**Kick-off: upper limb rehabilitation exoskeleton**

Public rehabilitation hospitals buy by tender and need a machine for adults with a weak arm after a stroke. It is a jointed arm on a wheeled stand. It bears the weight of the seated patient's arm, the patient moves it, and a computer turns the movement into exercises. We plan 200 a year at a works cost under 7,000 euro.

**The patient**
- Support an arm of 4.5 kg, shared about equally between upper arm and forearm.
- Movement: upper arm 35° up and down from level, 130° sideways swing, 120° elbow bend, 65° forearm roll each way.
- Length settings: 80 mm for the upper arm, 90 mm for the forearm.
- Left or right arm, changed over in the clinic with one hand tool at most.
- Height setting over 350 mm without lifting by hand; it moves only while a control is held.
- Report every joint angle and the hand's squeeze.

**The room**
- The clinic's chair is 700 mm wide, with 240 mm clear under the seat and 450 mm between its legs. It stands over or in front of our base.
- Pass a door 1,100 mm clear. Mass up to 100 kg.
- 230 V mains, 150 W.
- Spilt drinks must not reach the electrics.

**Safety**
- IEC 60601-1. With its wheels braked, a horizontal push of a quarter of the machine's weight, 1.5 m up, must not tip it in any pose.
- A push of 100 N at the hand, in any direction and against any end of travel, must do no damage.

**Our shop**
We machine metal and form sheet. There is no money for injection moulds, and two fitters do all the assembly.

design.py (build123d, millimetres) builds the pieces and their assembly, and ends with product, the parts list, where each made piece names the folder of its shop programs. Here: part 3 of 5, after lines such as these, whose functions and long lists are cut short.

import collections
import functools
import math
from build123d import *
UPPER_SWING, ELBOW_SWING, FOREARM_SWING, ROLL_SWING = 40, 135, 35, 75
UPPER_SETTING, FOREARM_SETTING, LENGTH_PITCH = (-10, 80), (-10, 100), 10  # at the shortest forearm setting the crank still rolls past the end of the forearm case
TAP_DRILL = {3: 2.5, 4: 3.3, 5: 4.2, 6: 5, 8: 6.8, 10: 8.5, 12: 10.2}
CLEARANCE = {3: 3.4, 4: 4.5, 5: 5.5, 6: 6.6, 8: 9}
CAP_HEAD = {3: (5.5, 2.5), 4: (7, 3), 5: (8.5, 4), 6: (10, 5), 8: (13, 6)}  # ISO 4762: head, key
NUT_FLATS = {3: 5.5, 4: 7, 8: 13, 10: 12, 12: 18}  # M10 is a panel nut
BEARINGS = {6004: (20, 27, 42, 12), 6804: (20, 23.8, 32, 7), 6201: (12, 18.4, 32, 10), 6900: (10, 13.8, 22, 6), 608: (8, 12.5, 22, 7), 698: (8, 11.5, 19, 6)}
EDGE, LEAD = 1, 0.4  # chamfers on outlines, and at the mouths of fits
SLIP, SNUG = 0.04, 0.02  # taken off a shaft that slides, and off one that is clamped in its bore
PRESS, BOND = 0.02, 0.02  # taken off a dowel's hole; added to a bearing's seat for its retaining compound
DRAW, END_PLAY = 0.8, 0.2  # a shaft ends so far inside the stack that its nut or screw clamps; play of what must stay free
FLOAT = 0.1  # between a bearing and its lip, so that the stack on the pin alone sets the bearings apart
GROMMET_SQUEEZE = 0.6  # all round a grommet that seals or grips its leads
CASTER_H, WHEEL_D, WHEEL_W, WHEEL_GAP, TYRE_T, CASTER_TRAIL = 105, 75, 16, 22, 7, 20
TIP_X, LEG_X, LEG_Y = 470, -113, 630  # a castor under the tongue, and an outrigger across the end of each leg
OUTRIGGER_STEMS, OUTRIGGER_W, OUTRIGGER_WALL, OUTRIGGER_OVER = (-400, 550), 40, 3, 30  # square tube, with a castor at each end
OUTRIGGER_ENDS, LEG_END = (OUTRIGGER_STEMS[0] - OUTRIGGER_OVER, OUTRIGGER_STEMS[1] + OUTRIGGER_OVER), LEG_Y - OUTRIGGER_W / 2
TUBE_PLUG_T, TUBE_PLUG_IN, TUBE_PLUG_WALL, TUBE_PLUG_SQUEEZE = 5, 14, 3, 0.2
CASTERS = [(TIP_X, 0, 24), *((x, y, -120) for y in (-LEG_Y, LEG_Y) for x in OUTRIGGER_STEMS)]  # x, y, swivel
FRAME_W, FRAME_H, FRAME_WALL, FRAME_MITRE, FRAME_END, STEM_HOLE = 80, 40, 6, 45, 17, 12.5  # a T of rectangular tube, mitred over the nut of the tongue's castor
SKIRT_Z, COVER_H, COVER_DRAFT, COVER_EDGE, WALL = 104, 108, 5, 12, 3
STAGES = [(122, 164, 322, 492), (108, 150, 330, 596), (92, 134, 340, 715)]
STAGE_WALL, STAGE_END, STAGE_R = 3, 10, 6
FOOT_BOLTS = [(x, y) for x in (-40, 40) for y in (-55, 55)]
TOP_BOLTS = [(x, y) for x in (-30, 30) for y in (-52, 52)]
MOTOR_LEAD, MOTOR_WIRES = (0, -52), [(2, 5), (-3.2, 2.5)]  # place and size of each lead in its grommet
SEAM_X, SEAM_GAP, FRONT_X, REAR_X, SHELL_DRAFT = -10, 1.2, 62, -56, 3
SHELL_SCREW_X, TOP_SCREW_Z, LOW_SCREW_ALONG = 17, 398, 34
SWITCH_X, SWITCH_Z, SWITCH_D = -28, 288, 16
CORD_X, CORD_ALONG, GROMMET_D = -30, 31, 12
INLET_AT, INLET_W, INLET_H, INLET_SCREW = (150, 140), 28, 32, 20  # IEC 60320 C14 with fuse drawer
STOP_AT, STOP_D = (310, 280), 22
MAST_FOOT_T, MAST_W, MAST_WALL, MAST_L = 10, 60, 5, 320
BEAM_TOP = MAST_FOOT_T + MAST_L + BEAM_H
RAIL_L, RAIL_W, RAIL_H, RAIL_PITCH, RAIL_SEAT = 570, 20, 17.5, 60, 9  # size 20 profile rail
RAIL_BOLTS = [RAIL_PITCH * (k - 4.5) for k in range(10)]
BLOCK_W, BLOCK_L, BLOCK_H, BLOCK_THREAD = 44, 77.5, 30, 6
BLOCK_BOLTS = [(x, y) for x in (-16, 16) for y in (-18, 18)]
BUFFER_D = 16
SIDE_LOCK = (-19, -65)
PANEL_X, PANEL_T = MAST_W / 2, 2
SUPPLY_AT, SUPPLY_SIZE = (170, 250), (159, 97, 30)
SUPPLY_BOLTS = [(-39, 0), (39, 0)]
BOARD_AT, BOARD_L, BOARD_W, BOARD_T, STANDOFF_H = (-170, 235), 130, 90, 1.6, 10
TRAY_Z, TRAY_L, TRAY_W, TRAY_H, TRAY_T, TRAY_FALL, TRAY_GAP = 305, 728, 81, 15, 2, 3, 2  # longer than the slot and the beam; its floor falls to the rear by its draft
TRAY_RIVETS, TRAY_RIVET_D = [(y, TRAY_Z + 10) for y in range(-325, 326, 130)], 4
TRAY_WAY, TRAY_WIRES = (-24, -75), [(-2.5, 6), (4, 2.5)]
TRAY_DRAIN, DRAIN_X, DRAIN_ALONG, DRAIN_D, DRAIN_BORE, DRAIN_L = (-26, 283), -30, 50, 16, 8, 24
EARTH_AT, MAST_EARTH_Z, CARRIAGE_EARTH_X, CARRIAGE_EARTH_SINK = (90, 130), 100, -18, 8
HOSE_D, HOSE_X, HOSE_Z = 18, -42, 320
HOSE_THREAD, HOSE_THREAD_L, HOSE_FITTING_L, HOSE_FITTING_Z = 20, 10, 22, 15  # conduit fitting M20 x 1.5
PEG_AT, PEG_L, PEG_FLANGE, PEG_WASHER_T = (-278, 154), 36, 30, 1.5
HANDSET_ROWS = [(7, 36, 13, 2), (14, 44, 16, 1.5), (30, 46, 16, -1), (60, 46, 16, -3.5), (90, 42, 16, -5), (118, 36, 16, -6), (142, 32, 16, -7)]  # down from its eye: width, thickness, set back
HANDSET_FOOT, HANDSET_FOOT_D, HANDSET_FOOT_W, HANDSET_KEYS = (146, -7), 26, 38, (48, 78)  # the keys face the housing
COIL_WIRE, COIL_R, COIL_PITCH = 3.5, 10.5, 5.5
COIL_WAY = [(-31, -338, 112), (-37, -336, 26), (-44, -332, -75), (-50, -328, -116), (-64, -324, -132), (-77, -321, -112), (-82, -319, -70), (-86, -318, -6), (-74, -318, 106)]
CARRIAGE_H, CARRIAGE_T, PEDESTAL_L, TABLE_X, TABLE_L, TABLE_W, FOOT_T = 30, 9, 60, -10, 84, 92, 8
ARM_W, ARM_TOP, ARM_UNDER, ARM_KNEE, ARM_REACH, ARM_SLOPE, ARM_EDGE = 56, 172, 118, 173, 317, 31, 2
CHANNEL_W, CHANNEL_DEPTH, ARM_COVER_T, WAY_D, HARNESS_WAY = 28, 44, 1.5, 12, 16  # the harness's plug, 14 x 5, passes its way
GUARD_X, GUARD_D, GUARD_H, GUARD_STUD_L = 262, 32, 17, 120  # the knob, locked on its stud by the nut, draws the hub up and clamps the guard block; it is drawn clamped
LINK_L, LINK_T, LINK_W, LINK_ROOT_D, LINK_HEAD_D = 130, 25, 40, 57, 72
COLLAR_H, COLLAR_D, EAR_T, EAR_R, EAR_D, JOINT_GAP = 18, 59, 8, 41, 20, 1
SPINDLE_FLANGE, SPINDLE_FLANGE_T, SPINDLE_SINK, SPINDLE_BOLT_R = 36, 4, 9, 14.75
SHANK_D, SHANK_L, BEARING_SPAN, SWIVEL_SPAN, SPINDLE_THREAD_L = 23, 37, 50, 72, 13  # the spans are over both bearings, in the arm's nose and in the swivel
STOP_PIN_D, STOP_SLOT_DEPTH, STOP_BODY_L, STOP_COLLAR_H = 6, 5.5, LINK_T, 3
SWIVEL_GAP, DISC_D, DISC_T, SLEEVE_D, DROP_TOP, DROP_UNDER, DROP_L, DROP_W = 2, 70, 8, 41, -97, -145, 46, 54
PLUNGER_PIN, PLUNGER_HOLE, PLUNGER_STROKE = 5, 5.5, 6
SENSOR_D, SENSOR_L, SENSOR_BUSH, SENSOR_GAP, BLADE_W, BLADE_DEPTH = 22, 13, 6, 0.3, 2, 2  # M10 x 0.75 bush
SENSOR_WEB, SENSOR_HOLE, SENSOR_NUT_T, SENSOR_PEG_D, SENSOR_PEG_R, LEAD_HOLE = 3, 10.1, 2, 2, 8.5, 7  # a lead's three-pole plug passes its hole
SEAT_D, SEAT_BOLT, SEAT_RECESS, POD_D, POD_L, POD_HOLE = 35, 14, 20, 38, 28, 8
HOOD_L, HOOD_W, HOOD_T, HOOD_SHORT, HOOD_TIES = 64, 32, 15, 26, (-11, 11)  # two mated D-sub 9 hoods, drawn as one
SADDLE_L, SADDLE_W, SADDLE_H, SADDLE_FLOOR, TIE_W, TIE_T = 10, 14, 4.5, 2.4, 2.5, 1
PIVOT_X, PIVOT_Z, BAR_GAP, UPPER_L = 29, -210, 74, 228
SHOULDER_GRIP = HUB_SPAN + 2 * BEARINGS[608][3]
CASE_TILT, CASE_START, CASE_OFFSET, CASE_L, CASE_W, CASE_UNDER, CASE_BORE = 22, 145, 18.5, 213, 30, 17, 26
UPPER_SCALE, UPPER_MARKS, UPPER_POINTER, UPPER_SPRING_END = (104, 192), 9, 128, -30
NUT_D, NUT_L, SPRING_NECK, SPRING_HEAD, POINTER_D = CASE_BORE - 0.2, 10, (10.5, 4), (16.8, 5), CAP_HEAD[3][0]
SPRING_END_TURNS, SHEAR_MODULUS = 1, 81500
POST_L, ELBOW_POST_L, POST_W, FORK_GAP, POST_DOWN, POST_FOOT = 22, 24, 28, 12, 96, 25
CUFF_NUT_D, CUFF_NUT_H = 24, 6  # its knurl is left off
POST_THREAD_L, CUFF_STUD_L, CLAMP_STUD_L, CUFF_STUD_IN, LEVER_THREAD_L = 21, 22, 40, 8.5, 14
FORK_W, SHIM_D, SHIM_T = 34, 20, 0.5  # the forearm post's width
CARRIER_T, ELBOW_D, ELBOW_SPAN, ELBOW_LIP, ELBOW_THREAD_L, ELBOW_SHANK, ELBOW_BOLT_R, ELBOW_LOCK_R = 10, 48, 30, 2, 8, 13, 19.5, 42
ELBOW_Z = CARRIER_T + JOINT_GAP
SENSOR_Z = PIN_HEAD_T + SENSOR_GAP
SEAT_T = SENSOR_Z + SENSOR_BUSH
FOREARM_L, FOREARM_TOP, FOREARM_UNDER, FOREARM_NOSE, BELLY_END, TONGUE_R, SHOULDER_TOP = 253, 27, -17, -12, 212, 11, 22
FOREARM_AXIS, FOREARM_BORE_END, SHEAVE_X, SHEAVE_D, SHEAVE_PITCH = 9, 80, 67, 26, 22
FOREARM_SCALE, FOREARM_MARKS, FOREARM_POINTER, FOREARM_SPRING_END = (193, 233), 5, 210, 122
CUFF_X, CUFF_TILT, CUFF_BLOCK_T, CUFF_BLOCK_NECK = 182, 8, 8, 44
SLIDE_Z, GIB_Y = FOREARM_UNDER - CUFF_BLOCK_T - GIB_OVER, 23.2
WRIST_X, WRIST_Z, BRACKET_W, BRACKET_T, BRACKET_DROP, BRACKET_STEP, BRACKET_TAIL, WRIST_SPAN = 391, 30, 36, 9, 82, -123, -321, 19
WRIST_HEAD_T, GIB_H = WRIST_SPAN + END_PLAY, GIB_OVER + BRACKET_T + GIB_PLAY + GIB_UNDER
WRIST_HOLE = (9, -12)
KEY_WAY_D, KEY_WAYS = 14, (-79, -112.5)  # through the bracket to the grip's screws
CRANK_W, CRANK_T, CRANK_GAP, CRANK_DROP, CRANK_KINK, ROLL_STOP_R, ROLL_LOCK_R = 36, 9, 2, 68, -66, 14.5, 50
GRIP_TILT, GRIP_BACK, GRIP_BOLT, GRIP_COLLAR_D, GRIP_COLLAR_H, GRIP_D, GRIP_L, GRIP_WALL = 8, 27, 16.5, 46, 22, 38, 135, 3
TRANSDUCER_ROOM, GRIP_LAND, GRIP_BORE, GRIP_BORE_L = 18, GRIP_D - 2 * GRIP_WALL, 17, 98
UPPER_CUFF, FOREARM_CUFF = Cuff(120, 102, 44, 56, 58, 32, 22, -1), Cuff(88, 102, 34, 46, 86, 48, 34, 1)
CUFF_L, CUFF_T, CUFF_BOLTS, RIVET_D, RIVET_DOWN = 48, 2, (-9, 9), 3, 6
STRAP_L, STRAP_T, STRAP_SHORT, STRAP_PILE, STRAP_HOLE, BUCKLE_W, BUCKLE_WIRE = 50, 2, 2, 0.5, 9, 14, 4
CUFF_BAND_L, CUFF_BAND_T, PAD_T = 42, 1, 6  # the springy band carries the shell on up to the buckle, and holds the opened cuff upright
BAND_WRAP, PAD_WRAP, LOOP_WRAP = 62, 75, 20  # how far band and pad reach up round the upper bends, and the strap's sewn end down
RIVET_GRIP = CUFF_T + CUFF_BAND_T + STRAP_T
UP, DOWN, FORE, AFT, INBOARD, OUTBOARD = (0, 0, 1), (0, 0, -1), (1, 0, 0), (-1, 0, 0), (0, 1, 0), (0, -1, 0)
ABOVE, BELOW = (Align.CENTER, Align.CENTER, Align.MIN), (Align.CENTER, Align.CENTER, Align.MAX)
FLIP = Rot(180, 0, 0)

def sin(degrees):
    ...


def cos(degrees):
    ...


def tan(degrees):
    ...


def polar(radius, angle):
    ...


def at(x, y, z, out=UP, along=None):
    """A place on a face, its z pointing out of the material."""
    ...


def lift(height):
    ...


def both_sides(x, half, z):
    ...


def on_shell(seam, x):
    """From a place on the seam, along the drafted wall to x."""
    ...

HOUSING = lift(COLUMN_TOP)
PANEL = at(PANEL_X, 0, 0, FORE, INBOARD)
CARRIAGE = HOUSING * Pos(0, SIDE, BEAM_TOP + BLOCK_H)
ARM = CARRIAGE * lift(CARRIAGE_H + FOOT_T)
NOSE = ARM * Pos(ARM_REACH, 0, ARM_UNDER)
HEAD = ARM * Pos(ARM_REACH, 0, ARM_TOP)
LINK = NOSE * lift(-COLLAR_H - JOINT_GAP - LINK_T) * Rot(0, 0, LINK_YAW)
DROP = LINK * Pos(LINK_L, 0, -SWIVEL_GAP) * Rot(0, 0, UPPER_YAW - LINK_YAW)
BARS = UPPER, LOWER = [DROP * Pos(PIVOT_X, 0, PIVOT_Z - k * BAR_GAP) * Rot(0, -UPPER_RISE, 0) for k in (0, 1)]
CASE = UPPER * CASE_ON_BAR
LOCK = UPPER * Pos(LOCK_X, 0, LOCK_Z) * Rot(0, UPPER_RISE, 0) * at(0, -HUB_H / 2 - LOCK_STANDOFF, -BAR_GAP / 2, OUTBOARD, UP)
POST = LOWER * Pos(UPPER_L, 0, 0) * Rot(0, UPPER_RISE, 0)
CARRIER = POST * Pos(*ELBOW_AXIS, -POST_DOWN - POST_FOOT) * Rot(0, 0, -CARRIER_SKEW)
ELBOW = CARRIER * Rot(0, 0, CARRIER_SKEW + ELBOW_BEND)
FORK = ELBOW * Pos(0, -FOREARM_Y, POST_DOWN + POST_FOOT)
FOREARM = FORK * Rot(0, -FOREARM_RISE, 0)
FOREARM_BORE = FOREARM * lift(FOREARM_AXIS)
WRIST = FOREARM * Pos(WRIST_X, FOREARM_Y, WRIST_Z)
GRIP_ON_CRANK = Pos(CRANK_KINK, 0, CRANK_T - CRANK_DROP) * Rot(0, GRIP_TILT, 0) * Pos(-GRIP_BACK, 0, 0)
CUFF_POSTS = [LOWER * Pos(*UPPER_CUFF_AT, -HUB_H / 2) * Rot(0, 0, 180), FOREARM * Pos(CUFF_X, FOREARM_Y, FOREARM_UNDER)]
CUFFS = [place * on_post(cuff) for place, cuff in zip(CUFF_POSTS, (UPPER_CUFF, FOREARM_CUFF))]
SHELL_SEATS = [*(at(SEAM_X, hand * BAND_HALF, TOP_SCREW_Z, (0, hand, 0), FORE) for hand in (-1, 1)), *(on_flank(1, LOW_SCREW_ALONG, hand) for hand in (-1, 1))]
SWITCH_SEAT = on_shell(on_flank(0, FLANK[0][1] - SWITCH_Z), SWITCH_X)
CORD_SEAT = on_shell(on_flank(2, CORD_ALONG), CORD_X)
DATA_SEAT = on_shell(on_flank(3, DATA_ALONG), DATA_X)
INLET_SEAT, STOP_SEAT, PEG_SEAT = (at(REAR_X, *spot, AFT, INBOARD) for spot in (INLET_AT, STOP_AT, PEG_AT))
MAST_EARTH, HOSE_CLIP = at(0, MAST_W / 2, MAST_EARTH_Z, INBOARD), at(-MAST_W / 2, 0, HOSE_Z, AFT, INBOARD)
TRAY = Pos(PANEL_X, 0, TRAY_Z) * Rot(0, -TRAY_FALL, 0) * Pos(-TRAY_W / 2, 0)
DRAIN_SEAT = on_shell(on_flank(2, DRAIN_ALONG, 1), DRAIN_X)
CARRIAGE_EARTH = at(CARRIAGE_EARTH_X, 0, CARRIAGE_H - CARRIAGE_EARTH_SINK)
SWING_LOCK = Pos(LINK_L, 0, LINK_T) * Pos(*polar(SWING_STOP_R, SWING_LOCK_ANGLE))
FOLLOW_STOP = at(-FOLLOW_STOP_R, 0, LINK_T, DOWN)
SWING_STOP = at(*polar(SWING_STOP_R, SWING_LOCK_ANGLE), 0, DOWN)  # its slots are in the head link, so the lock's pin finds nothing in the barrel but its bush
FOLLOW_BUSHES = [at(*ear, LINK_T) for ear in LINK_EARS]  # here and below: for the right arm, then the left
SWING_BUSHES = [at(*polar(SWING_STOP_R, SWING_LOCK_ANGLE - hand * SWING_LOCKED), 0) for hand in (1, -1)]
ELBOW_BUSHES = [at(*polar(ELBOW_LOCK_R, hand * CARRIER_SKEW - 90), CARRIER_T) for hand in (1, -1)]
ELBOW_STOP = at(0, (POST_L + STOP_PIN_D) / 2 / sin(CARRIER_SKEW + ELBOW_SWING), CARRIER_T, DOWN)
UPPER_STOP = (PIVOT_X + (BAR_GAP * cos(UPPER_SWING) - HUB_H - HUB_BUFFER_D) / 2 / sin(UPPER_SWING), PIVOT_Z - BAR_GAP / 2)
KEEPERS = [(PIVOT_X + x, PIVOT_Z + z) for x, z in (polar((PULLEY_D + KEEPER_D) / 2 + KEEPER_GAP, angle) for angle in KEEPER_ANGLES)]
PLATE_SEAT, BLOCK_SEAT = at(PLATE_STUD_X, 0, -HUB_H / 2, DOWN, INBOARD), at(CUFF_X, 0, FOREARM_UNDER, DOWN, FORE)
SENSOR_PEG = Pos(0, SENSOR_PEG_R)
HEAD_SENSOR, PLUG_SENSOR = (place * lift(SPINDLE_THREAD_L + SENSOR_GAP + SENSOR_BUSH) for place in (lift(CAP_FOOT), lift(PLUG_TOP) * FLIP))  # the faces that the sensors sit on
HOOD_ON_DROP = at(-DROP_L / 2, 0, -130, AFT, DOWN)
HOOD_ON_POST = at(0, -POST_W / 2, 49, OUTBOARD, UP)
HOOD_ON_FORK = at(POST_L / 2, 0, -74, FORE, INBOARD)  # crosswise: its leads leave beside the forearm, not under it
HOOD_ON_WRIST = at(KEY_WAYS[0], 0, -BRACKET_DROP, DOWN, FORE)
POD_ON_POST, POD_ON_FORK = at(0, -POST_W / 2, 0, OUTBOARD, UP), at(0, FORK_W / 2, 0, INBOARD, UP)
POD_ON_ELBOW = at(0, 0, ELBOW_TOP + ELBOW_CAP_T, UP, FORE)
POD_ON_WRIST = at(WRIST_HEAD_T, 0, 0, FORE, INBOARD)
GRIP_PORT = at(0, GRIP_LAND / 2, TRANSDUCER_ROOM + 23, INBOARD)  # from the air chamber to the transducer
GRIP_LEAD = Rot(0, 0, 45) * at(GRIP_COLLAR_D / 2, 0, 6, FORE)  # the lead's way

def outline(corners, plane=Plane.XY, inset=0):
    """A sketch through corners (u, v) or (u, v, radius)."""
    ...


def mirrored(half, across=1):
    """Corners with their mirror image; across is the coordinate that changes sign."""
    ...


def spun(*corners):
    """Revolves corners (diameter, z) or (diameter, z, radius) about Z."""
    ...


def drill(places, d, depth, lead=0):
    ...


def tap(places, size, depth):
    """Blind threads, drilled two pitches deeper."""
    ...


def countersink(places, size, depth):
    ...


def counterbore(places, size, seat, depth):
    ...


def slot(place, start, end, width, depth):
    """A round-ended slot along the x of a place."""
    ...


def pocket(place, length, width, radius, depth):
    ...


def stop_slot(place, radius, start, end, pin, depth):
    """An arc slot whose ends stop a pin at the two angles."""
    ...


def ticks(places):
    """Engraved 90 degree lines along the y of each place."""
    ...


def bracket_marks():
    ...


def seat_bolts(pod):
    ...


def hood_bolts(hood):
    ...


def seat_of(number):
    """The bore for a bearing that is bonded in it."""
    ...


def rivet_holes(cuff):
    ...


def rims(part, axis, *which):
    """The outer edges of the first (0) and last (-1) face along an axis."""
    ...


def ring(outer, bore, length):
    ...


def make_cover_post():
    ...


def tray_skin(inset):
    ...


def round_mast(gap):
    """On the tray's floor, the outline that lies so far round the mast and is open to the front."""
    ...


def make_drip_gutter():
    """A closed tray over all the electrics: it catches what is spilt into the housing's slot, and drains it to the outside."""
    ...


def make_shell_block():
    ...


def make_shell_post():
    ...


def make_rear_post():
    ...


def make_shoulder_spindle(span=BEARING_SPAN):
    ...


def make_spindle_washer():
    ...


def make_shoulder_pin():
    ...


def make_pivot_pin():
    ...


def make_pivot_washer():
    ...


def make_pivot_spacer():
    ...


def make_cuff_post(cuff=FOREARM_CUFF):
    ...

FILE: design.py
def make_wrist_bracket():
    half, low, high = BRACKET_W / 2, -BRACKET_DROP, SLIDE_Z - BRACKET_T - WRIST_Z
    ramp, lip = BRACKET_STEP - (high - low), 1
    side = [(BRACKET_TAIL, high, 2), (ramp - 4, high, 9), (BRACKET_STEP - 4, low, 12), (BRACKET_T, low, 12), (BRACKET_T, -32, 7), (WRIST_HEAD_T, -23, 3), (WRIST_HEAD_T, 0), (-lip, 0), (-lip, -half), (0, -half - 6, 7),
            (0, low + BRACKET_T, 6.5), (BRACKET_STEP, low + BRACKET_T, 9), (ramp, high + BRACKET_T, 12), (BRACKET_TAIL, high + BRACKET_T, 2)]
    with BuildPart() as part:
        extrude(outline(side, Plane.XZ), half, both=True)
        chamfer([edge for edge in rims(part, Axis.Y, 0, -1) if edge.center().Z < -EDGE], LEAD)
        with BuildSketch(Plane.YZ.offset(-lip)):
            Circle(half)
            Rectangle(BRACKET_W, half, align=(Align.CENTER, Align.MAX))
        extrude(amount=WRIST_HEAD_T + lip)
        drill([POD_ON_WRIST], seat_of(6900), WRIST_HEAD_T, LEAD)
        drill([POD_ON_WRIST], BEARINGS[6900][2] - 3, WRIST_HEAD_T + lip)
        tap(seat_bolts(POD_ON_WRIST), 3, 7.5)
        drill([at(WRIST_HEAD_T, 0, -ROLL_STOP_R, FORE)], 4 - PRESS, WRIST_HEAD_T + lip)
        drill([at(BRACKET_T, 0, -ROLL_LOCK_R, FORE)], 10, BRACKET_T)  # M10 x 1 plunger
        drill([at(WRIST_HOLE[0], -half, WRIST_HOLE[1], OUTBOARD)], 3, 4)
        drill(hood_bolts(HOOD_ON_WRIST), 3, BRACKET_T)
        drill([at(x, 0, low, DOWN) for x in KEY_WAYS], KEY_WAY_D, BRACKET_T + 1)
        slot(at(CUFF_X - WRIST_X, 0, high + BRACKET_T), 0.3 - FOREARM_SETTING[1], -0.3 - FOREARM_SETTING[0], CLEARANCE[6], BRACKET_T)
        ticks(bracket_marks())
    return part.part


def make_grip_crank():
    front, rear, low = -CRANK_GAP, -CRANK_GAP - CRANK_T, -CRANK_DROP
    tip, heel = ((GRIP_ON_CRANK * Pos(-GRIP_COLLAR_D / 2 - 1, 0, z)).position for z in (0, -CRANK_T))
    side = [(front, 0), (rear, 0), (rear, low + CRANK_T, 6.5), (CRANK_KINK, low + CRANK_T, 20), (tip.X, tip.Z), (heel.X, heel.Z), (CRANK_KINK - CRANK_T * tan(GRIP_TILT / 2), low, 29), (front, low, 12)]
    with BuildPart() as part:
        extrude(outline(side, Plane.XZ), CRANK_W / 2, both=True)
        with BuildSketch(Plane.YZ.offset(rear)):
            Circle(CRANK_W / 2)
        extrude(amount=CRANK_T)
        with Locations(at(0, 0, 0, FORE)):  # bears on the inner ring
            Cylinder(BEARINGS[6900][0] / 2 + 1.75, CRANK_GAP, align=BELOW)
        drill([at(0, 0, 0, FORE)], BEARINGS[6900][0], -rear, LEAD)
        stop_slot(at(front, 0, 0, FORE, DOWN), ROLL_STOP_R, -ROLL_SWING, ROLL_SWING, 4, 4.5)
        drill([at(front, 0, -ROLL_LOCK_R, FORE)], PLUNGER_HOLE, 6, LEAD)
        countersink([GRIP_ON_CRANK * at(x, 0, -CRANK_T, DOWN) for x in (-GRIP_BOLT, GRIP_BOLT)], 5, CRANK_T)
    return part.part


def make_grip_core():
    land, top, seal = GRIP_LAND, GRIP_COLLAR_H + GRIP_L - GRIP_WALL, 14
    with BuildPart() as part:
        spun((0, 0), (GRIP_COLLAR_D, 0), (GRIP_COLLAR_D, GRIP_COLLAR_H, 3), (land, GRIP_COLLAR_H), (land, GRIP_COLLAR_H + seal),
             (land - 8, GRIP_COLLAR_H + seal), (land - 8, top - seal), (land, top - seal), (land, top, 6), (0, top))  # the air chamber
        drill([at(0, 0, 0, DOWN)], 20, TRANSDUCER_ROOM)
        tap([at(x, 0, 0, DOWN) for x in (-GRIP_BOLT, GRIP_BOLT)], 5, 13)
        drill([at(0, 0, TRANSDUCER_ROOM, DOWN)], 5, 8)  # M5 port
        drill([at(0, 0, TRANSDUCER_ROOM, DOWN)], TAP_DRILL[5], 26)
        drill([GRIP_PORT], 2.5, land / 2)
        drill([GRIP_LEAD], LEAD_HOLE, 15)
        drill([lift(top)], GRIP_BORE, GRIP_BORE_L)  # lightening
        with Locations(lift(top - GRIP_BORE_L)):  # the drill's point
            Cone(0, GRIP_BORE / 2, GRIP_BORE / 2 / tan(70), align=BELOW, mode=Mode.SUBTRACT)
    return part.part


def make_grip_sleeve():
    with BuildPart() as part:
        spun((GRIP_LAND, 0), (GRIP_D, 0), (GRIP_D, GRIP_L, 6 + GRIP_WALL), (0, GRIP_L), (0, GRIP_L - GRIP_WALL), (GRIP_LAND, GRIP_L - GRIP_WALL, 6))
    return part.part


def cuff_layer(cuff, inset, thick, length):
    """A loop round the arm whose outside lies so far inside the shell."""
    with BuildSketch(Plane.YZ) as loop, Locations((0, CUFF_T + cuff.height / 2)):
        for depth, mode in ((inset, Mode.ADD), (inset + thick, Mode.SUBTRACT)):
            RectangleRounded(cuff.width - 2 * depth, cuff.height - 2 * depth, cuff.radius - depth, mode=mode)
    extrude(loop.sketch, length / 2, both=True)


def make_cuff_shell(cuff=FOREARM_CUFF):
    with BuildPart() as part:
        cuff_layer(cuff, -CUFF_T, CUFF_T, CUFF_L)
        split(bisect_by=Plane.XY.offset(cuff.side), keep=Keep.BOTTOM)
        drill([at(x, 0, CUFF_T) for x in CUFF_BOLTS], CLEARANCE[4], CUFF_T)
        drill(rivet_holes(cuff), RIVET_D + 0.2, CUFF_T)
    return part.part


def open_top(cuff, wrap):
    """Takes off a loop's top, from so many degrees up its upper bends."""
    centre = Vector(cuff.width / 2 - cuff.radius, CUFF_T + cuff.height - cuff.radius)
    far = centre + Vector(polar(2 * cuff.radius, wrap))
    extrude(outline(mirrored([(centre.X, centre.Y), (far.X, far.Y)], 0), Plane.YZ), cuff.pad, both=True, mode=Mode.SUBTRACT)


def make_cuff_band(cuff=FOREARM_CUFF):
    with BuildPart() as part:
        cuff_layer(cuff, 0, CUFF_BAND_T, CUFF_BAND_L)
        open_top(cuff, BAND_WRAP)
        drill([at(x, 0, CUFF_T + CUFF_BAND_T) for x in CUFF_BOLTS], STRAP_HOLE, 2 * CUFF_BAND_T)
        drill(rivet_holes(cuff), RIVET_D + 0.2, CUFF_T + CUFF_BAND_T)
    return part.part


def buckle_height(cuff):
    return CUFF_T + cuff.height - CUFF_BAND_T + BUCKLE_WIRE / 2


def make_cuff_strap(cuff=FOREARM_CUFF):
    """Its ends turn back round the buckle's bars: the outboard one is sewn down, the inboard one closes on the band with hook-and-loop."""
    bar, side, end = buckle_height(cuff), cuff.width / 2 + STRAP_PILE, cuff.side + STRAP_SHORT
    top = bar + BUCKLE_WIRE / 2
    tail = outline([(BUCKLE_W / 2, top), (side, top, cuff.radius), (side, end), (side + STRAP_T, end), (side + STRAP_T, top + STRAP_T, cuff.radius + STRAP_T), (BUCKLE_W / 2, top + STRAP_T)])
    beyond_loop = [(-cuff.tail * (side - cuff.radius + y), top - cuff.radius + z) for y, z in (polar(cuff.radius - 1, 90 - LOOP_WRAP), polar(cuff.width, 90 - LOOP_WRAP), (cuff.width, -top), (0, -top))]
    with BuildPart() as part:
        cuff_layer(cuff, CUFF_BAND_T, STRAP_T, STRAP_L)
        with Locations((0, 0, bar)):
            Box(STRAP_L, BUCKLE_W, BUCKLE_WIRE + STRAP_T, align=BELOW, mode=Mode.SUBTRACT)
        with BuildSketch(Plane.YZ):
            with Locations((BUCKLE_W / 2, bar)):
                Circle(BUCKLE_WIRE / 2 + STRAP_T)
                Circle(BUCKLE_WIRE / 2, mode=Mode.SUBTRACT)
                Rectangle(BUCKLE_W, BUCKLE_W, align=(Align.MIN, Align.CENTER), mode=Mode.SUBTRACT)
            add(tail)
            mirror(about=Plane.YZ)
            add(outline(beyond_loop), mode=Mode.SUBTRACT)
        extrude(amount=STRAP_L / 2, both=True)
        drill([at(x, 0, RIVET_GRIP) for x in CUFF_BOLTS], STRAP_HOLE, RIVET_GRIP)
        drill(rivet_holes(cuff), RIVET_D + 0.2, RIVET_GRIP)
    return part.part


def make_cuff_pad(cuff=FOREARM_CUFF):
    with BuildPart() as part:
        cuff_layer(cuff, CUFF_BAND_T + STRAP_T, PAD_T, cuff.pad)
        open_top(cuff, PAD_WRAP)
    return part.part


def make_upper_post():
    return make_cuff_post(UPPER_CUFF)


def make_upper_band():
    return make_cuff_band(UPPER_CUFF)


def make_upper_shell():
    return make_cuff_shell(UPPER_CUFF)


def make_upper_strap():
    return make_cuff_strap(UPPER_CUFF)


def make_upper_pad():
    return make_cuff_pad(UPPER_CUFF)


# ---- Standard parts
def key_socket(top, flats, depth):
    with BuildSketch(Plane.XY.offset(top)) as sketch:
        RegularPolygon(flats / 2, 6, major_radius=False)
    extrude(sketch.sketch, -depth, mode=Mode.SUBTRACT)


def shank_end(size, length):
    return (0, -length), (0.78 * size, -length), (size, 0.11 * size - length)


@functools.cache
def cap_screw(size, length):
    head, key = CAP_HEAD[size]
    with BuildPart() as part:
        spun(*shank_end(size, length), (size, 0), (head, 0), (head, 0.9 * size), (head - 0.2 * size, size), (0, size))
        key_socket(size, key, 0.55 * size)
    return part.part


@functools.cache
def button_screw(size, length):
    head, height = 1.9 * size, 0.55 * size
    with BuildPart() as part:
        spun(*shank_end(size, length), (size, 0), (head, 0), (head, 0.15 * height), (0.72 * head, 0.8 * height, 0.8 * size), (0.8 * size, height), (0, height))
        key_socket(height, 0.5 + size / 2, 0.6 * height)
    return part.part


@functools.cache
def sunk_screw(size, length):
    with BuildPart() as part:
        spun(*shank_end(size, length), (size, -0.62 * size), (2.24 * size, 0), (0, 0))
        key_socket(0, 0.5 + size / 2, 0.45 * size)
    return part.part


@functools.cache
def set_screw(size, length):
    with BuildPart() as part:
        spun(*shank_end(size, length), (size, 0), (0, 0))
        key_socket(0, size / 2, size / 2)
    return part.part


@functools.cache
def nut(size, height):
    with BuildPart() as part:
        with BuildSketch():
            RegularPolygon(NUT_FLATS[size] / 2, 6, major_radius=False)
            Circle(size / 2, mode=Mode.SUBTRACT)
        extrude(amount=height)
    return part.part


@functools.cache
def dowel(d, length, align=ABOVE):
    with BuildPart() as part:
        Cylinder(d / 2, length, align=align)
        chamfer(rims(part, Axis.Z, 0, -1), 0.1 * d)
    return part.part


@functools.cache
def o_ring(bore, cord):
    with BuildPart() as part:
        Torus((bore + cord) / 2, cord / 2)
    return part.part


def rivet(grip):
    head, height = 1.75 * RIVET_D, 0.6 * RIVET_D
    with BuildPart() as part:
        spun((0, -grip - height), (head, -grip - height, 1.7), (head, -grip), (RIVET_D, -grip), (RIVET_D, 0), (head, 0), (head, height, 1.7), (0, height))
    return part.part


def inner_ring(number):
    bore, inner, _, width = BEARINGS[number]
    return ring(inner, bore, width)


def outer_ring(number):
    _, inner, outside, width = BEARINGS[number]
    return ring(outside, inner + 0.4, width)


# ---- Bought units
WHEEL_AXLE = at(-CASTER_TRAIL, 0, WHEEL_D / 2 - CASTER_H, INBOARD)


def caster_body():
    axle = WHEEL_AXLE.position
    with BuildPart() as part:
        spun((0, -26), (38, -26), (38, 0, 3), (12, 0), (12, 20), (0, 20))  # M12 stem
        extrude(outline([(18, -20), (18, -62, 10), (axle.X + 10, axle.Z - 26, 14), (axle.X - 30, axle.Z - 12, 14), (axle.X - 24, axle.Z + 28, 14), (-12, -20)], Plane.XZ), WHEEL_GAP / 2 - 0.3, both=True)
        extrude(outline([(15, -24), (56, -52, 2), (52, -57, 2), (15, -34)], Plane.XZ), 15, both=True)  # brake pedal
        drill([WHEEL_AXLE * lift(WHEEL_GAP)], 8.1, 2 * WHEEL_GAP)
    return part.part


def caster_wheels():
    d, inner, outer = WHEEL_D - 2 * TYRE_T, WHEEL_GAP / 2, WHEEL_GAP / 2 + WHEEL_W
    with BuildPart() as part:
        spun((0, -outer - 2), (d - 14, -outer - 2), (d, -outer), (d, -inner), (8, -inner), (8, inner), (d, inner), (d, outer), (d - 14, outer + 2), (0, outer + 2))
    return part.part


def caster_tyre():
    with BuildPart() as part:
        spun((WHEEL_D - 2 * TYRE_T, 0), (WHEEL_D, 0, 4), (WHEEL_D, WHEEL_W, 4), (WHEEL_D - 2 * TYRE_T, WHEEL_W))
    return part.part


def tube_plug():
    shank = OUTRIGGER_W - 2 * (OUTRIGGER_WALL - TUBE_PLUG_SQUEEZE)  # over its ribs, which are left off
    with BuildPart() as part:
        with BuildSketch():
            RectangleRounded(OUTRIGGER_W, OUTRIGGER_W, 1.5 * OUTRIGGER_WALL)
        extrude(amount=TUBE_PLUG_T)
        fillet(rims(part, Axis.Z, -1), TUBE_PLUG_WALL)
        with BuildSketch():
            RectangleRounded(shank, shank, 0.5 * OUTRIGGER_WALL + TUBE_PLUG_SQUEEZE)
            Rectangle(shank - 2 * TUBE_PLUG_WALL, shank - 2 * TUBE_PLUG_WALL, mode=Mode.SUBTRACT)
        extrude(amount=-TUBE_PLUG_IN)
    return part.part


def stage_slab(k, grow, low, high, mode=Mode.ADD):
    with BuildSketch(Plane.XY.offset(low)) as sketch:
        RectangleRounded(STAGES[k][0] + 2 * grow, STAGES[k][1] + 2 * grow, STAGE_R + grow)
    extrude(sketch.sketch, high - low, mode=mode)


def column_stage(k):
    length = STAGES[k][2]
    with BuildPart() as part:
        stage_slab(k, 0, 0, length)
        if k:
            stage_slab(k - 1, -STAGE_WALL - 0.1, 0, 30)  # guide pads
        if k < 2:
            stage_slab(k, 1, length - 8, length)  # collar
            stage_slab(k + 1, 0.1, length - 20, length, Mode.SUBTRACT)
            stage_slab(k, -STAGE_WALL, STAGE_END - 2 * k, length - 20, Mode.SUBTRACT)
        else:
            stage_slab(k, -STAGE_WALL, 0, length - STAGE_END, Mode.SUBTRACT)
            drill([at(*spot, length) for spot in TOP_BOLTS], 8, STAGE_END)
            drill([at(*MOTOR_LEAD, length)], WAY_D, STAGE_END)
        if k == 0:
            drill([at(*spot, STAGE_END) for spot in FOOT_BOLTS], 8, STAGE_END)
        if k == 1:
            spun((22, 0), (28, 0), (28, 250), (34, 250), (34, 280), (16.1, 280), (16.1, 250), (22, 250))  # push tube and nut
    return part.part


def lift_motor():
    with BuildPart() as part:
        with Locations((0, 8, 0)):
            Box(60, 96, 42, align=BELOW)
        fillet(part.edges().filter_by(Axis.Z), 14)
        with Locations((0, 41, -42)):
            Cylinder(21, 105, align=BELOW)
        drill([at(0, 0, -42, DOWN)], 12.1, 30)
    return part.part


def lift_screw():
    with BuildPart() as part:
        spun((0, -320), (16, -320), (16, -42.1), (12, -42.1), (12, -12.1), (0, -12.1))
    return part.part


def side_rail():
    half = [(RAIL_W / 2, 0), (RAIL_W / 2, 5), (RAIL_W / 2 - 3, 8), (RAIL_W / 2 - 3, 10), (RAIL_W / 2, 13), (RAIL_W / 2, RAIL_H)]
    with BuildPart() as rail:
        extrude(outline(mirrored(half, 0), Plane.XZ), RAIL_L / 2, both=True)
        counterbore([at(0, y, RAIL_H) for y in RAIL_BOLTS], 5, RAIL_H - RAIL_SEAT, RAIL_H)
    with BuildPart() as block:
        with Locations(lift(BLOCK_H)):
            Box(BLOCK_W, BLOCK_L, BLOCK_H - 4.6, align=BELOW)
        extrude(outline(mirrored(half, 0), Plane.XZ, -0.04), BLOCK_L, both=True, mode=Mode.SUBTRACT)
        drill([at(*spot, BLOCK_H) for spot in BLOCK_BOLTS], 5, BLOCK_THREAD)
    return rail.part, block.part


def rail_buffer():
    with BuildPart() as part:
        spun((0, -10), (6, -10), (6, 0), (BUFFER_D, 0), (BUFFER_D, 22, 1), (0, 22))
    return part.part


@functools.cache
def plunger_body(d, height, nose, slim=0, threaded=0):
    with BuildPart() as part:
        tip = [(slim - 1, -nose), (slim, 1 - nose), (slim, -threaded), (10, -threaded)] if slim else [(10, -nose)]
        spun((PLUNGER_PIN + SLIP, -nose), *tip, (10, 0), (d, 0), (d, height, 1), (PLUNGER_PIN + SLIP, height))
        with BuildSketch():
            RegularPolygon(d / 2 + 0.1, 6, major_radius=False)
            Circle(PLUNGER_PIN, mode=Mode.SUBTRACT)
        extrude(amount=height / 2)
    return part.part


@functools.cache
def plunger_pin(height, nose):
    """The pin with its pull ring, fully out of the nose."""
    with BuildPart() as part:
        spun((0, -nose - PLUNGER_STROKE), (PLUNGER_PIN - 1, -nose - PLUNGER_STROKE), (PLUNGER_PIN, 0.5 - nose - PLUNGER_STROKE), (PLUNGER_PIN, height), (6.5, height), (6.5, height + 6), (0, height + 6))
        with Locations(at(0, 0, height + 14, INBOARD, UP)):
            Torus(11, 0.9)
    return part.part


def stop_plunger():
    """Its nose is at z = 0."""
    top = STOP_BODY_L + STOP_COLLAR_H
    with BuildPart() as body:
        Cylinder(5, STOP_BODY_L, align=ABOVE)
        with BuildSketch(Plane.XY.offset(STOP_BODY_L)):
            RegularPolygon(5.5, 6, major_radius=False)
        extrude(amount=STOP_COLLAR_H)
        drill([lift(top)], STOP_PIN_D + SLIP, top)
    pin = turned((0, -PLUNGER_STROKE), (STOP_PIN_D - 1, -PLUNGER_STROKE), (STOP_PIN_D, 0.5 - PLUNGER_STROKE), (STOP_PIN_D, top), (8, top), (8, top + 3), (12, top + 4), (12, top + 7, 1), (0, top + 7))
    return body.part, pin


def spring_rate(spring):
    return SHEAR_MODULUS * spring["wire"] ** 4 / (8 * (spring["outer"] - spring["wire"]) ** 3 * spring["active_coils"])


def balance_spring(spring, length, hook=SPRING_NECK, hand=1):
    """An extension spring whose end turns are wound in, to catch behind the heads of its nut and plug."""
    wire, coils = spring["wire"], spring["active_coils"]
    neck, body, first = (hook[0] + wire) / 2 + 0.05, (spring["outer"] - wire) / 2, hook[1] - wire / 2
    climb = math.sqrt(max((wire + FLOAT) ** 2 - (body - neck) ** 2, 0))  # a slim spring's end turn climbs over its own tip
    turns = coils + 2 * SPRING_END_TURNS
    points = []
    for turn in (k / 12 for k in range(round(12 * turns) + 1)):
        out, up = (min(max((min(turn, turns - turn) - SPRING_END_TURNS) / within + 1, 0), 1) for within in (1 / 2, 1 / 6))
        start, rise = first + up * climb, min(max((turn - SPRING_END_TURNS) / coils, 0), 1)
        points.append((*polar(neck + (body - neck) * (1 - cos(180 * out)) / 2, hand * 360 * turn), start + rise * (length - 2 * start)))
    with BuildPart() as part:
        path = Edge.make_spline(points)
        with BuildSketch(Plane(path @ 0, z_dir=path % 0)):
            Circle(wire / 2)
        sweep(path=path, is_frenet=True)
    return part.part


def star_knob(d, height, hub, size):
    """Its lobes stand on z = 0, and its hub ends at the top."""
    with BuildPart() as part:
        with BuildSketch() as star:
            Circle(d / 2)
            with PolarLocations(0.56 * d, 7):
                Circle(0.15 * d, mode=Mode.SUBTRACT)
            fillet(star.vertices(), 0.05 * d)
        extrude(amount=height / 2)
        chamfer(rims(part, Axis.Z, 0, -1), 0.03 * d)
        spun((0, 1), (hub, 1), (hub, height, 1.5), (0, height))
        drill([lift(height)], size, height)
    return part.part


def clamp_lever():
    with BuildPart() as part:
        spun((0, 0), (13, 0), (13, 6), (17, 6), (17, 24, 2), (0, 24))
        extrude(outline([(0, 11), (48, 19, 2), (48, 32, 2), (0, 22)], Plane.XZ), 5, both=True)
        drill([FLIP], 6, LEVER_THREAD_L)
    return part.part


def nose_bumper():
    with BuildPart() as part:
        spun((ARM_W, -19), (ARM_W + 8, -19, 2), (ARM_W + 8, 19, 2), (ARM_W, 19))
        Box(ARM_W, 24, ARM_W, align=(Align.MIN, Align.CENTER, Align.CENTER), mode=Mode.INTERSECT)
    return part.part


def clip(d, height, width, length):
    """An open saddle for a cable or hose along x, whose middle lies so high above the foot."""
    with BuildPart() as part:
        Box(length, width, 1.5, align=ABOVE)
        Box(length, d + 3, height + 0.3 * d, align=ABOVE)
        drill([at(length, 0, height, FORE)], d, 2 * length)
    return part.part


def hose_clip():
    height = -HOSE_X - MAST_W / 2
    with BuildPart() as part:
        add(clip(HOSE_D, height, HOSE_D + 3, 14))
        drill([lift(height)], 2.24 * 4, HOSE_D / 2)
        countersink([lift(height - HOSE_D / 2)], 4, height)
    return part.part


def turned(*corners):
    with BuildPart() as part:
        spun(*corners)
    return part.part


def sensor_shaft():
    with BuildPart() as part:
        Cylinder(3, SENSOR_BUSH + 7, align=ABOVE)
        Box(5, BLADE_W - 0.06, BLADE_DEPTH, align=BELOW)
    return part.part


def lead_socket(place):
    """A three-pole socket on the back of a sensor."""
    with Locations(place):
        Box(6, 3.5, 4, align=ABOVE)


def angle_sensor():
    """Its mounting face is z = 0."""
    with BuildPart() as part:
        spun((6.06, -SENSOR_BUSH), (10, -SENSOR_BUSH), (10, 0), (SENSOR_D, 0), (SENSOR_D, SENSOR_L, 1), (0, SENSOR_L), (0, 7.05), (6.06, 7.05))
        with Locations(SENSOR_PEG):
            Cylinder((SENSOR_PEG_D - 0.1) / 2, 2, align=BELOW)
        lead_socket(at(0, 1 - POD_HOLE, SENSOR_L))
    return part.part


def pressure_transducer():
    with BuildPart() as part:
        with BuildSketch():
            RegularPolygon(6, 6, major_radius=False)  # for a socket spanner of 12
        extrude(amount=-9)
        Cylinder(2.5, 6, align=ABOVE)
        lead_socket(at(0, 0, -9, DOWN))
    return part.part


def coupling(side_entry=False):
    """A mated pair of hoods; with side entry, the cable leaves the rear one toward -y."""
    half = HOOD_W / 2
    front = mirrored([(HOOD_L / 4, half, 4), (HOOD_L / 2, 7, 2)])
    rear = [(-HOOD_SHORT, -half, 2), (-HOOD_SHORT, 7, 4), (-HOOD_L / 4, half, 4)]
    with BuildPart() as part:
        extrude(outline(front + rear if side_entry else mirrored(front, 0)), HOOD_T)
        chamfer(rims(part, Axis.Z, 0, -1), 1.5)
        with Locations(lift(HOOD_T)):
            Box(2, HOOD_W, 1.5, align=BELOW, mode=Mode.SUBTRACT)
        drill([at(x, y, HOOD_T) for x in (-6, 6) for y in (-11, 11)], 4, 1.5)  # the sunk screws that close the hoods
    return part.part


def tie_saddle():
    with BuildPart() as part:
        Box(SADDLE_L, SADDLE_W, SADDLE_H, align=ABOVE)
        with Locations(lift(SADDLE_FLOOR)):
            Box(TIE_W + 0.5, SADDLE_W, SADDLE_H - SADDLE_FLOOR - TIE_T, align=ABOVE, mode=Mode.SUBTRACT)
        drill([lift(SADDLE_H)], 7, SADDLE_H - SADDLE_FLOOR)
        countersink([lift(SADDLE_FLOOR)], 3, SADDLE_FLOOR)
    return part.part


def cable_tie():
    """Drawn tight round a hood and its saddle's bridge."""
    with BuildPart() as part:
        with BuildSketch(Plane.YZ), Locations((0, SADDLE_H + (HOOD_T - TIE_T) / 2)):
            RectangleRounded(HOOD_W + 2 * TIE_T, HOOD_T + 3 * TIE_T, 1.5 + TIE_T)
            RectangleRounded(HOOD_W, HOOD_T + TIE_T, 1.5, mode=Mode.SUBTRACT)
        extrude(amount=TIE_W / 2, both=True)
        with Locations((0, -HOOD_W / 2, SADDLE_H + HOOD_T / 2)):
            Box(TIE_W + 2, 3.5, 4.5, align=(Align.CENTER, Align.MAX, Align.CENTER))
    return part.part


def bracket_tie():
    """Drawn tight round the wrist bracket and the hood under it."""
    loop = mirrored([(BRACKET_W / 2 + FLOAT, -BRACKET_T - FLOAT, 0.3), (BRACKET_W / 2 + FLOAT, FLOAT, 1), (HOOD_W / 2, SADDLE_H + HOOD_T, 1.5)], 0)
    with BuildPart() as part:
        for inset, mode in ((-TIE_T, Mode.ADD), (0, Mode.SUBTRACT)):
            extrude(outline(loop, Plane.YZ, inset), TIE_W / 2, both=True, mode=mode)
    return part.part

def lead_grommet(hole, wall, wires, lip=0):
    """It fills a hole in a wall below z = 0, and grips each lead in a hole of its own."""
    with BuildPart() as part:
        Cylinder(hole / 2 + GROMMET_SQUEEZE, wall, align=BELOW)
        if lip:
            with Locations(lift(0), lift(-wall - lip)):
                Cylinder(hole / 2 + lip, lip, align=ABOVE)
        for x, d in wires:
            drill([at(x, 0, lip)], d, wall + 2 * lip)
    return part.part


def hose_fitting():
    with BuildPart() as part:
        spun((0, -HOSE_THREAD_L), (HOSE_THREAD, -HOSE_THREAD_L), (HOSE_THREAD, 0), (22, 0), (22, 6), (25, 6), (25, HOSE_FITTING_L, 2), (0, HOSE_FITTING_L))
        with BuildSketch(Plane.XY.offset(1)):
            RegularPolygon(11.5, 6, major_radius=False)
        extrude(amount=4)
        drill([lift(HOSE_FITTING_L)], HOSE_D, HOSE_FITTING_L - 5)
        drill([lift(HOSE_FITTING_L)], HARNESS_WAY - 1, HOSE_FITTING_L + HOSE_THREAD_L)
    return part.part


def tray_seal():
    with BuildPart() as part:
        extrude(round_mast(TRAY_GAP + 3), TRAY_T + 3)
        add(tray_skin(0), mode=Mode.INTERSECT)
        add(make_drip_gutter(), mode=Mode.SUBTRACT)
        pocket(TRAY.inverse() * lift(BEAM_TOP), MAST_W + SLIP, MAST_W + SLIP, 2 * MAST_WALL, MAST_L)
    return part.part


def data_plug():
    with BuildPart() as part:
        spun((0, -18), (13, -18), (13, -10), (SWITCH_D, -10), (SWITCH_D, 0), (22, 0), (22, 5), (13, 5), (13, 54), (9, 62), (0, 62))
        with BuildSketch(Plane.XY.offset(5)):
            RectangleRounded(22, 26, 3)
        extrude(amount=39)
        for y in (-1, 1):  # the latch's finger pads
            pocket(at(0, 13 * y, 26, (0, y, 0), FORE), 12, 24, 2, 1)
    return part.part


def power_switch():
    with BuildPart() as bezel:
        Box(19, 24, 4, align=ABOVE)
        fillet(bezel.edges().filter_by(Axis.Z), 1.5)
        spun((0, -28), (13, -28), (13, -14), (SWITCH_D, -14), (SWITCH_D, 0), (0, 0))
    with BuildPart() as lens:
        with Locations(lift(4)):
            Box(11, 16, 2, align=ABOVE)
        chamfer(rims(lens, Axis.Z, -1), EDGE)
    return bezel.part, lens.part


def mains_inlet():
    with BuildPart() as part:
        for length, width, amount in ((2 * INLET_SCREW + 10, INLET_H + 4, 4), (INLET_W - 0.6, INLET_H - 0.6, -24)):
            with BuildSketch():
                RectangleRounded(length, width, 4.5)
            extrude(amount=amount)
        pocket(Pos(0, -4, 4), 24, 16, 2, 17)
        with Locations((-7, -2, -13), (7, -2, -13), (0, -6, -13)):
            Box(2, 4, 12, align=ABOVE)
        drill([at(x, 0, 4) for x in (-INLET_SCREW, INLET_SCREW)], 3.2, 4)
    return part.part


def power_supply():
    length, width, height = SUPPLY_SIZE
    with BuildPart() as part:
        Box(length, width, height, align=ABOVE)
        with Locations((-length / 2, 0, height)):
            Box(30, width - 14, 14, align=BELOW, mode=Mode.SUBTRACT)  # terminal strip
        drill([at(*spot, 0, DOWN) for spot in SUPPLY_BOLTS], 3, 6)
    return part.part


def handset():
    """A slim, curved hand switch that hangs by its eye; the clip on its back; and its two keys."""
    foot, back = HANDSET_FOOT
    with BuildPart() as body:
        with Locations(at(0, foot, back, FORE)):
            Cylinder(HANDSET_FOOT_D / 2, HANDSET_FOOT_W)
        fillet(body.edges().filter_by(GeomType.CIRCLE), 2)
        for down, width, thick, shift in HANDSET_ROWS:
            with BuildSketch(Plane(at(0, down, shift, INBOARD, FORE))):
                RectangleRounded(width, thick, 4)
        loft()
        extrude(outline(mirrored([(11, -11, 9), (11, 12)], 0)), 2.5, both=True)
        drill([lift(5)], 13, 10)
        drill([at(-width / 2 - 1, down, shift, AFT) for down, width, _, shift in HANDSET_ROWS[1:3]], 6, 3)  # sunk screws
        drill([at(-HANDSET_FOOT_W / 2, foot - 6, back - 1, AFT)], 7, HANDSET_FOOT_W)  # for a wrist loop
    with BuildPart() as clip_part:
        extrude(outline([(38, 2), (38, 9, 3), (70, 15, 6), (100, 6, 1), (99, 3.5, 1), (70, 8, 6), (50, 6.5), (50, 2)], Plane.YZ), 14, both=True)
        add(body.part, mode=Mode.SUBTRACT)
    with BuildPart() as keys:
        with BuildSketch(Plane.XY.offset(-8)), Locations((0, sum(HANDSET_KEYS) / 2)):
            SlotCenterToCenter(HANDSET_KEYS[1] - HANDSET_KEYS[0], 28, rotation=90)
        extrude(amount=-5.5)
        with BuildSketch(Plane.XY.offset(-8)):
            for down, turn in zip(HANDSET_KEYS, (-90, 90)):
                with Locations((0, down)):
                    RegularPolygon(10, 3, rotation=turn)
        extrude(amount=-7)
        add(body.part, mode=Mode.SUBTRACT)
    return body.part, clip_part.part, keys.part


def coils(spots):
    """Points, four to a turn, on a cord that is coiled round a curve through the spots."""
    curve = Edge.make_spline(spots)
    count = 4 * round(curve.length / COIL_PITCH)
    points = []
    for k in range(count + 1):
        ahead = curve % (k / count)
        across = ahead.cross(Vector(INBOARD)).normalized()
        points.append(tuple(curve @ (k / count) + (across * cos(90 * k) + ahead.cross(across) * sin(90 * k)) * COIL_R))
    return points


def cuff_buckle():
    with BuildPart() as part:
        with BuildSketch():
            RectangleRounded(STRAP_L + 2 + 2 * BUCKLE_WIRE, BUCKLE_W + BUCKLE_WIRE, 5)
            RectangleRounded(STRAP_L + 2, BUCKLE_W - BUCKLE_WIRE, 1, mode=Mode.SUBTRACT)
        extrude(amount=BUCKLE_WIRE / 2, both=True)
        fillet(part.edges().group_by(Axis.Z)[0] + part.edges().group_by(Axis.Z)[-1], BUCKLE_WIRE / 2 - 0.1)
    return part.part


# ---- Words of the product
def copies(text):
    """Names of copies: "Pin" is Pin-1, "Pin 2" Pin-2 and "Pin 2:4" Pin-2 to Pin-4."""
    names = []
    for item in text.split(", "):
        name, _, numbers = item.rpartition(" ") if item[-1].isdigit() else (item, "", "1")
        first, _, last = numbers.partition(":")
        names += [f"{name}-{n}" for n in range(int(first), int(last or first) + 1)]
    return names


def point(frame, x=0, y=0, z=0):
    return [round(v, 4) for v in (frame * Pos(x, y, z)).position]


def way(frame, direction=UP):
    return [round(v, 7) for v in ((frame * Pos(*direction)).position - frame.position).normalized()]


def put(text, frame=None, direction=UP, travel=40):
    step = {"put": [text] if text[0] == "@" else copies(text)}
    return step if frame is None else {**step, "from": way(frame, direction), "travel": travel}


def group(name, *steps):
    return {"group": name, "steps": list(steps)}


def bearing(name, k=1):
    return f"{name} bearing inner {k}, {name} bearing outer {k}"


def pin_fork(k, head):
    """The steps that pin rod k in the elbow post, from the place of the pin's head."""
    sides = [put(text, head, out) for n, out in ((2 * k - 1, UP), (2 * k, DOWN)) for text in (f"Pivot spacer {n}", bearing("Pivot", n))]
    return [*sides, put(f"Pivot pin {k}", head), put(f"Pivot washer {k}", head, DOWN), put(f"Pivot screw {k}", head, DOWN)]


def sensor_group(k, holder, place, *more):
    """A sensor is nutted to its holder on the bench."""
    return group(holder, put(holder), put(f"Angle sensor {k}, Sensor shaft {k}", place, UP, 60), put(f"Sensor nut {k}", place, DOWN), *more)


def along(text, frame, *moves):
    return {**put(text), "path": [point(Location((0, 0, 0), frame.orientation), *move) for move in moves]}


def joined(kind, *pairs):
    """Each pair is many to one, or one to one."""
    return [[a, b, kind] for left, right in pairs for a, b in zip(copies(left), copies(right) * len(copies(left)))]


def joint(name, kind, on, moves, frame, axis, span=None, **more):
    return {"name": name, "type": kind, "on": on, "moves": moves, "at": point(frame), "axis": way(frame, axis), **({"range": span} if span else {}), **more}


def thread(d, pitch, z0, z1, spots=((0, 0),), male=False):
    return [{"male": male, "d": d, "pitch": pitch, "from": [*spot, z0], "to": [*spot, z1]} for spot in spots]


def cable(d, finish, *runs):
    """Each run is a body, a frame, and points in that frame."""
    spots = [(body, Vector(point(frame, *spot))) for body, frame, *points in runs for spot in points]
    steps = [(b - a).normalized() for (_, a), (_, b) in zip(spots, spots[1:])]
    heads = [(a + b).normalized() for a, b in zip(steps[:1] + steps, steps + steps[-1:])]
    return {"d": d, "finish": finish, "through": [[body, [round(v, 2) for v in spot], [round(v, 3) for v in head]] for (body, spot), head in zip(spots, heads)]}


def made(material, finish, *names, **more):
    return {name: {"folder": name.lower().replace(" ", "_"), "material": material, "finish": finish, **more} for name in names}


def bought(what, finish, material, grams, threads=None):
    return {"bought": what, "finish": finish, "material": material, "grams": grams, **({"threads": threads} if threads else {})}


if __name__ == "__main__":
    FLOOR = Pos()
    caster_places = [Pos(x, y, CASTER_H) * Rot(0, 0, swivel) for x, y, swivel in CASTERS]
    outriggers = [Pos(0, y, CASTER_H) for y in (-LEG_Y, LEG_Y)]
    outrigger_ends = [place * at(x, 0, FRAME_H / 2, out, UP) for place in outriggers for x, out in zip(OUTRIGGER_ENDS, (AFT, FORE))]
    RAIL = HOUSING * lift(BEAM_TOP)
    ON_PANEL = HOUSING * PANEL * lift(PANEL_T)
    BOARD = ON_PANEL * Pos(*BOARD_AT, -STANDOFF_H) * FLIP
    SUPPLY = HOUSING * PANEL * Pos(*SUPPLY_AT) * FLIP
    EARTH = HOUSING * PANEL * Pos(*EARTH_AT) * FLIP
    SWITCH, CORD, DATA, INLET, STOP, PEG = (HOUSING * seat for seat in (SWITCH_SEAT, CORD_SEAT, DATA_SEAT, INLET_SEAT, STOP_SEAT, PEG_SEAT))
    HANDSET = PEG * Pos(0, 2.5, PEG_L - 6)
    BEHIND_WALL = lift(-WALL) * FLIP
    shell_screws = [HOUSING * on_shell(seat, SEAM_X + x) for x in (SHELL_SCREW_X, -SHELL_SCREW_X) for seat in SHELL_SEATS]
    earth_points = [HOUSING * MAST_EARTH, CARRIAGE * CARRIAGE_EARTH]
    drains = [HOUSING * TRAY * Pos(*TRAY_DRAIN, TRAY_T), HOUSING * DRAIN_SEAT]
    TRAY_GROMMET = HOUSING * TRAY * at(*TRAY_WAY, TRAY_T, UP, INBOARD)
    GUARD = ARM * Pos(GUARD_X, 0, ARM_UNDER)
    ARM_SIDE = ARM * Pos(0, ARM_W / 2 + ARM_COVER_T, 0)
    spindles = [LINK * lift(SPINDLE_SINK), LINK * Pos(LINK_L, 0, LINK_T - SPINDLE_SINK) * FLIP]
    spindle_ends = [place * lift(SHANK_L + span) for place, span in zip(spindles, (BEARING_SPAN, SWIVEL_SPAN))]
    PLUG = DROP * lift(DROP_UNDER)
    SIDE_PLUNGER, SWING_PLUNGER = CARRIAGE * Pos(*SIDE_LOCK, CARRIAGE_H) * Rot(0, 0, 80), LINK * SWING_LOCK * Rot(0, 0, 20)
    ELBOW_PLUNGER = ELBOW * Pos(0, -ELBOW_LOCK_R, POST_FOOT)
    plungers = [NOSE * Pos(0, -EAR_R, EAR_T - COLLAR_H) * Rot(0, 0, 100), WRIST * at(BRACKET_T, 0, -ROLL_LOCK_R, FORE, INBOARD), NOSE * Pos(0, EAR_R, EAR_T - COLLAR_H)]
    stop_plungers = [LINK * FOLLOW_STOP, DROP * SWING_STOP, CARRIER * ELBOW_STOP]
    side_nose, elbow_nose = BLOCK_H + CARRIAGE_H - 1, POST_FOOT - ELBOW_Z
    lock_bushes = [frame * place for frame, places in ((LINK, FOLLOW_BUSHES), (DROP, SWING_BUSHES), (CARRIER, ELBOW_BUSHES)) for place in places]
    shoulders = [DROP * at(PIVOT_X, SHOULDER_GRIP / 2, PIVOT_Z - k * BAR_GAP, INBOARD) for k in (0, 1)]
    hub_middles = [place * lift(-SHOULDER_GRIP / 2) for place in shoulders]
    HUB_STOP, *keepers = [DROP * at(x, 0, z, INBOARD) for x, z in (UPPER_STOP, *KEEPERS)]
    cuff_seats = [LOWER * PLATE_SEAT, CUFF_POSTS[0] * FLIP, FOREARM * BLOCK_SEAT, CUFF_POSTS[1] * FLIP]
    needle_seats = [FORK * place for place in both_sides(0, FORK_W / 2, 0)]
    lock_pins = [LOCK * Pos(x, 0) for x in (BAR_GAP / 2, -BAR_GAP / 2)]
    pods = [POST * POD_ON_POST, ELBOW * POD_ON_ELBOW, FORK * POD_ON_FORK, WRIST * POD_ON_WRIST]
    pivots = [POST * lift(BAR_GAP) * POD_ON_POST, pods[0], pods[2]]
    WRIST_PIN, CRANK_BACK = pods[3] * lift(-END_PLAY), WRIST * at(-CRANK_GAP - CRANK_T, 0, 0, AFT)
    pin_ends = [place * lift(-grip) * FLIP for places, grip in ((pivots[:2], POST_W), (pivots[2:], FORK_W), (shoulders, SHOULDER_GRIP)) for place in places]
    sensors = [HEAD * HEAD_SENSOR, PLUG * PLUG_SENSOR, *(place * lift(SEAT_T) for place in pods)]
    sensor_shafts = [*(place * lift(SPINDLE_THREAD_L + SENSOR_GAP) for place in spindle_ends), *(place * lift(SENSOR_Z) for place in pods)]
    hoods = [DROP * HOOD_ON_DROP, POST * HOOD_ON_POST, FORK * HOOD_ON_FORK, WRIST * HOOD_ON_WRIST]
    saddles = [place for hood in hoods for place in hood_bolts(hood)]
    clips = [DROP * at(-8, -DROP_W / 2, -182, INBOARD, FORE), UPPER * at(170, -CASE_W / 2, 37, OUTBOARD, (3, 0, 1)), *(FOREARM * at(x, CASE_W / 2, z, INBOARD, FORE) for x, z in ((138, 22), (226, -4))),
             WRIST * at(-CRANK_GAP - CRANK_T, 10, -22, AFT, UP)]
    cuffs = list(zip(CUFFS, (UPPER_CUFF, FOREARM_CUFF)))
    cartridges = [frame * at(0, 0, 0, FORE, OUTBOARD) for frame in (CASE, FOREARM_BORE)]
    caps, spring_nuts, spring_ends = ([place * lift(z) for place, z in zip(cartridges, heights)] for heights in (
        (CASE_L, FOREARM_L), (UPPER_POINTER - NUT_L / 2, FOREARM_POINTER - NUT_L / 2), (UPPER_SPRING_END, FOREARM_SPRING_END)))
    SHEAVE = FOREARM_BORE * at(SHEAVE_X, 0, SHEAVE_PITCH / 2, INBOARD)
    rail, rail_block = side_rail()
    switch, switch_lens = power_switch()
    handset_body, handset_clip, handset_keys = handset()
    coil = coils(COIL_WAY)
    caster, wheels, tyre, buffer, plug_pair, buckle, blade = caster_body(), caster_wheels(), caster_tyre(), rail_buffer(), coupling(), cuff_buckle(), sensor_shaft()
    sensor, saddle, tie, cuff_rivet, side_pair = angle_sensor(), tie_saddle(), cable_tie(), rivet(RIVET_GRIP), coupling(side_entry=True)
    stop_body, stop_pin = stop_plunger()
    cuff_nut = turned((6, 0), (12, 0), (12, 1), (CUFF_NUT_D, 1), (CUFF_NUT_D, CUFF_NUT_H), (6, CUFF_NUT_H))
    drain = turned((DRAIN_BORE, -DRAIN_L), (9.5, -DRAIN_L), (11, 4 - DRAIN_L), (10, 4 - DRAIN_L), (10, -10), (DRAIN_D, -10), (DRAIN_D, 0), (DRAIN_D + 4, 0), (DRAIN_D + 3, 1), (DRAIN_BORE, 1))
    tray_rivet = turned((0, -10), (TRAY_RIVET_D, -10), (TRAY_RIVET_D, -7), (6.5, -6), (6.5, -PANEL_T - TRAY_T - FLOAT), (TRAY_RIVET_D, -PANEL_T - TRAY_T - FLOAT), (TRAY_RIVET_D, 0), (8, 0), (6, 1.4), (0, 1.4))
    stop_button = turned((0, -40), (19, -40), (19, -14), (STOP_D, -14), (STOP_D, 0), (29, 0), (29, 8), (18, 8), (18, 15), (40, 15), (40, 27, 7), (0, 27))
    cord_grommet, arm_grommet = (turned((bore, -t - 2), (d, -t - 2), (d + 2, -t), (d, -t), (d, 0), (d + 6, 0), (d + 6, 2, 1), (bore, 2)) for d, bore, t in ((GROMMET_D, 5, WALL), (HARNESS_WAY, 10, ARM_COVER_T)))
    cable_clip, rear_post, spindle_washer, pivot_washer = clip(5, 4, 12, 12), make_rear_post(), make_spindle_washer(), make_pivot_washer()
    cover_post, shell_block, shell_post, spindle, shoulder_pin, pin, spacer = make_cover_post(), make_shell_block(), make_shell_post(), make_shoulder_spindle(), make_shoulder_pin(), make_pivot_pin(), make_pivot_spacer()
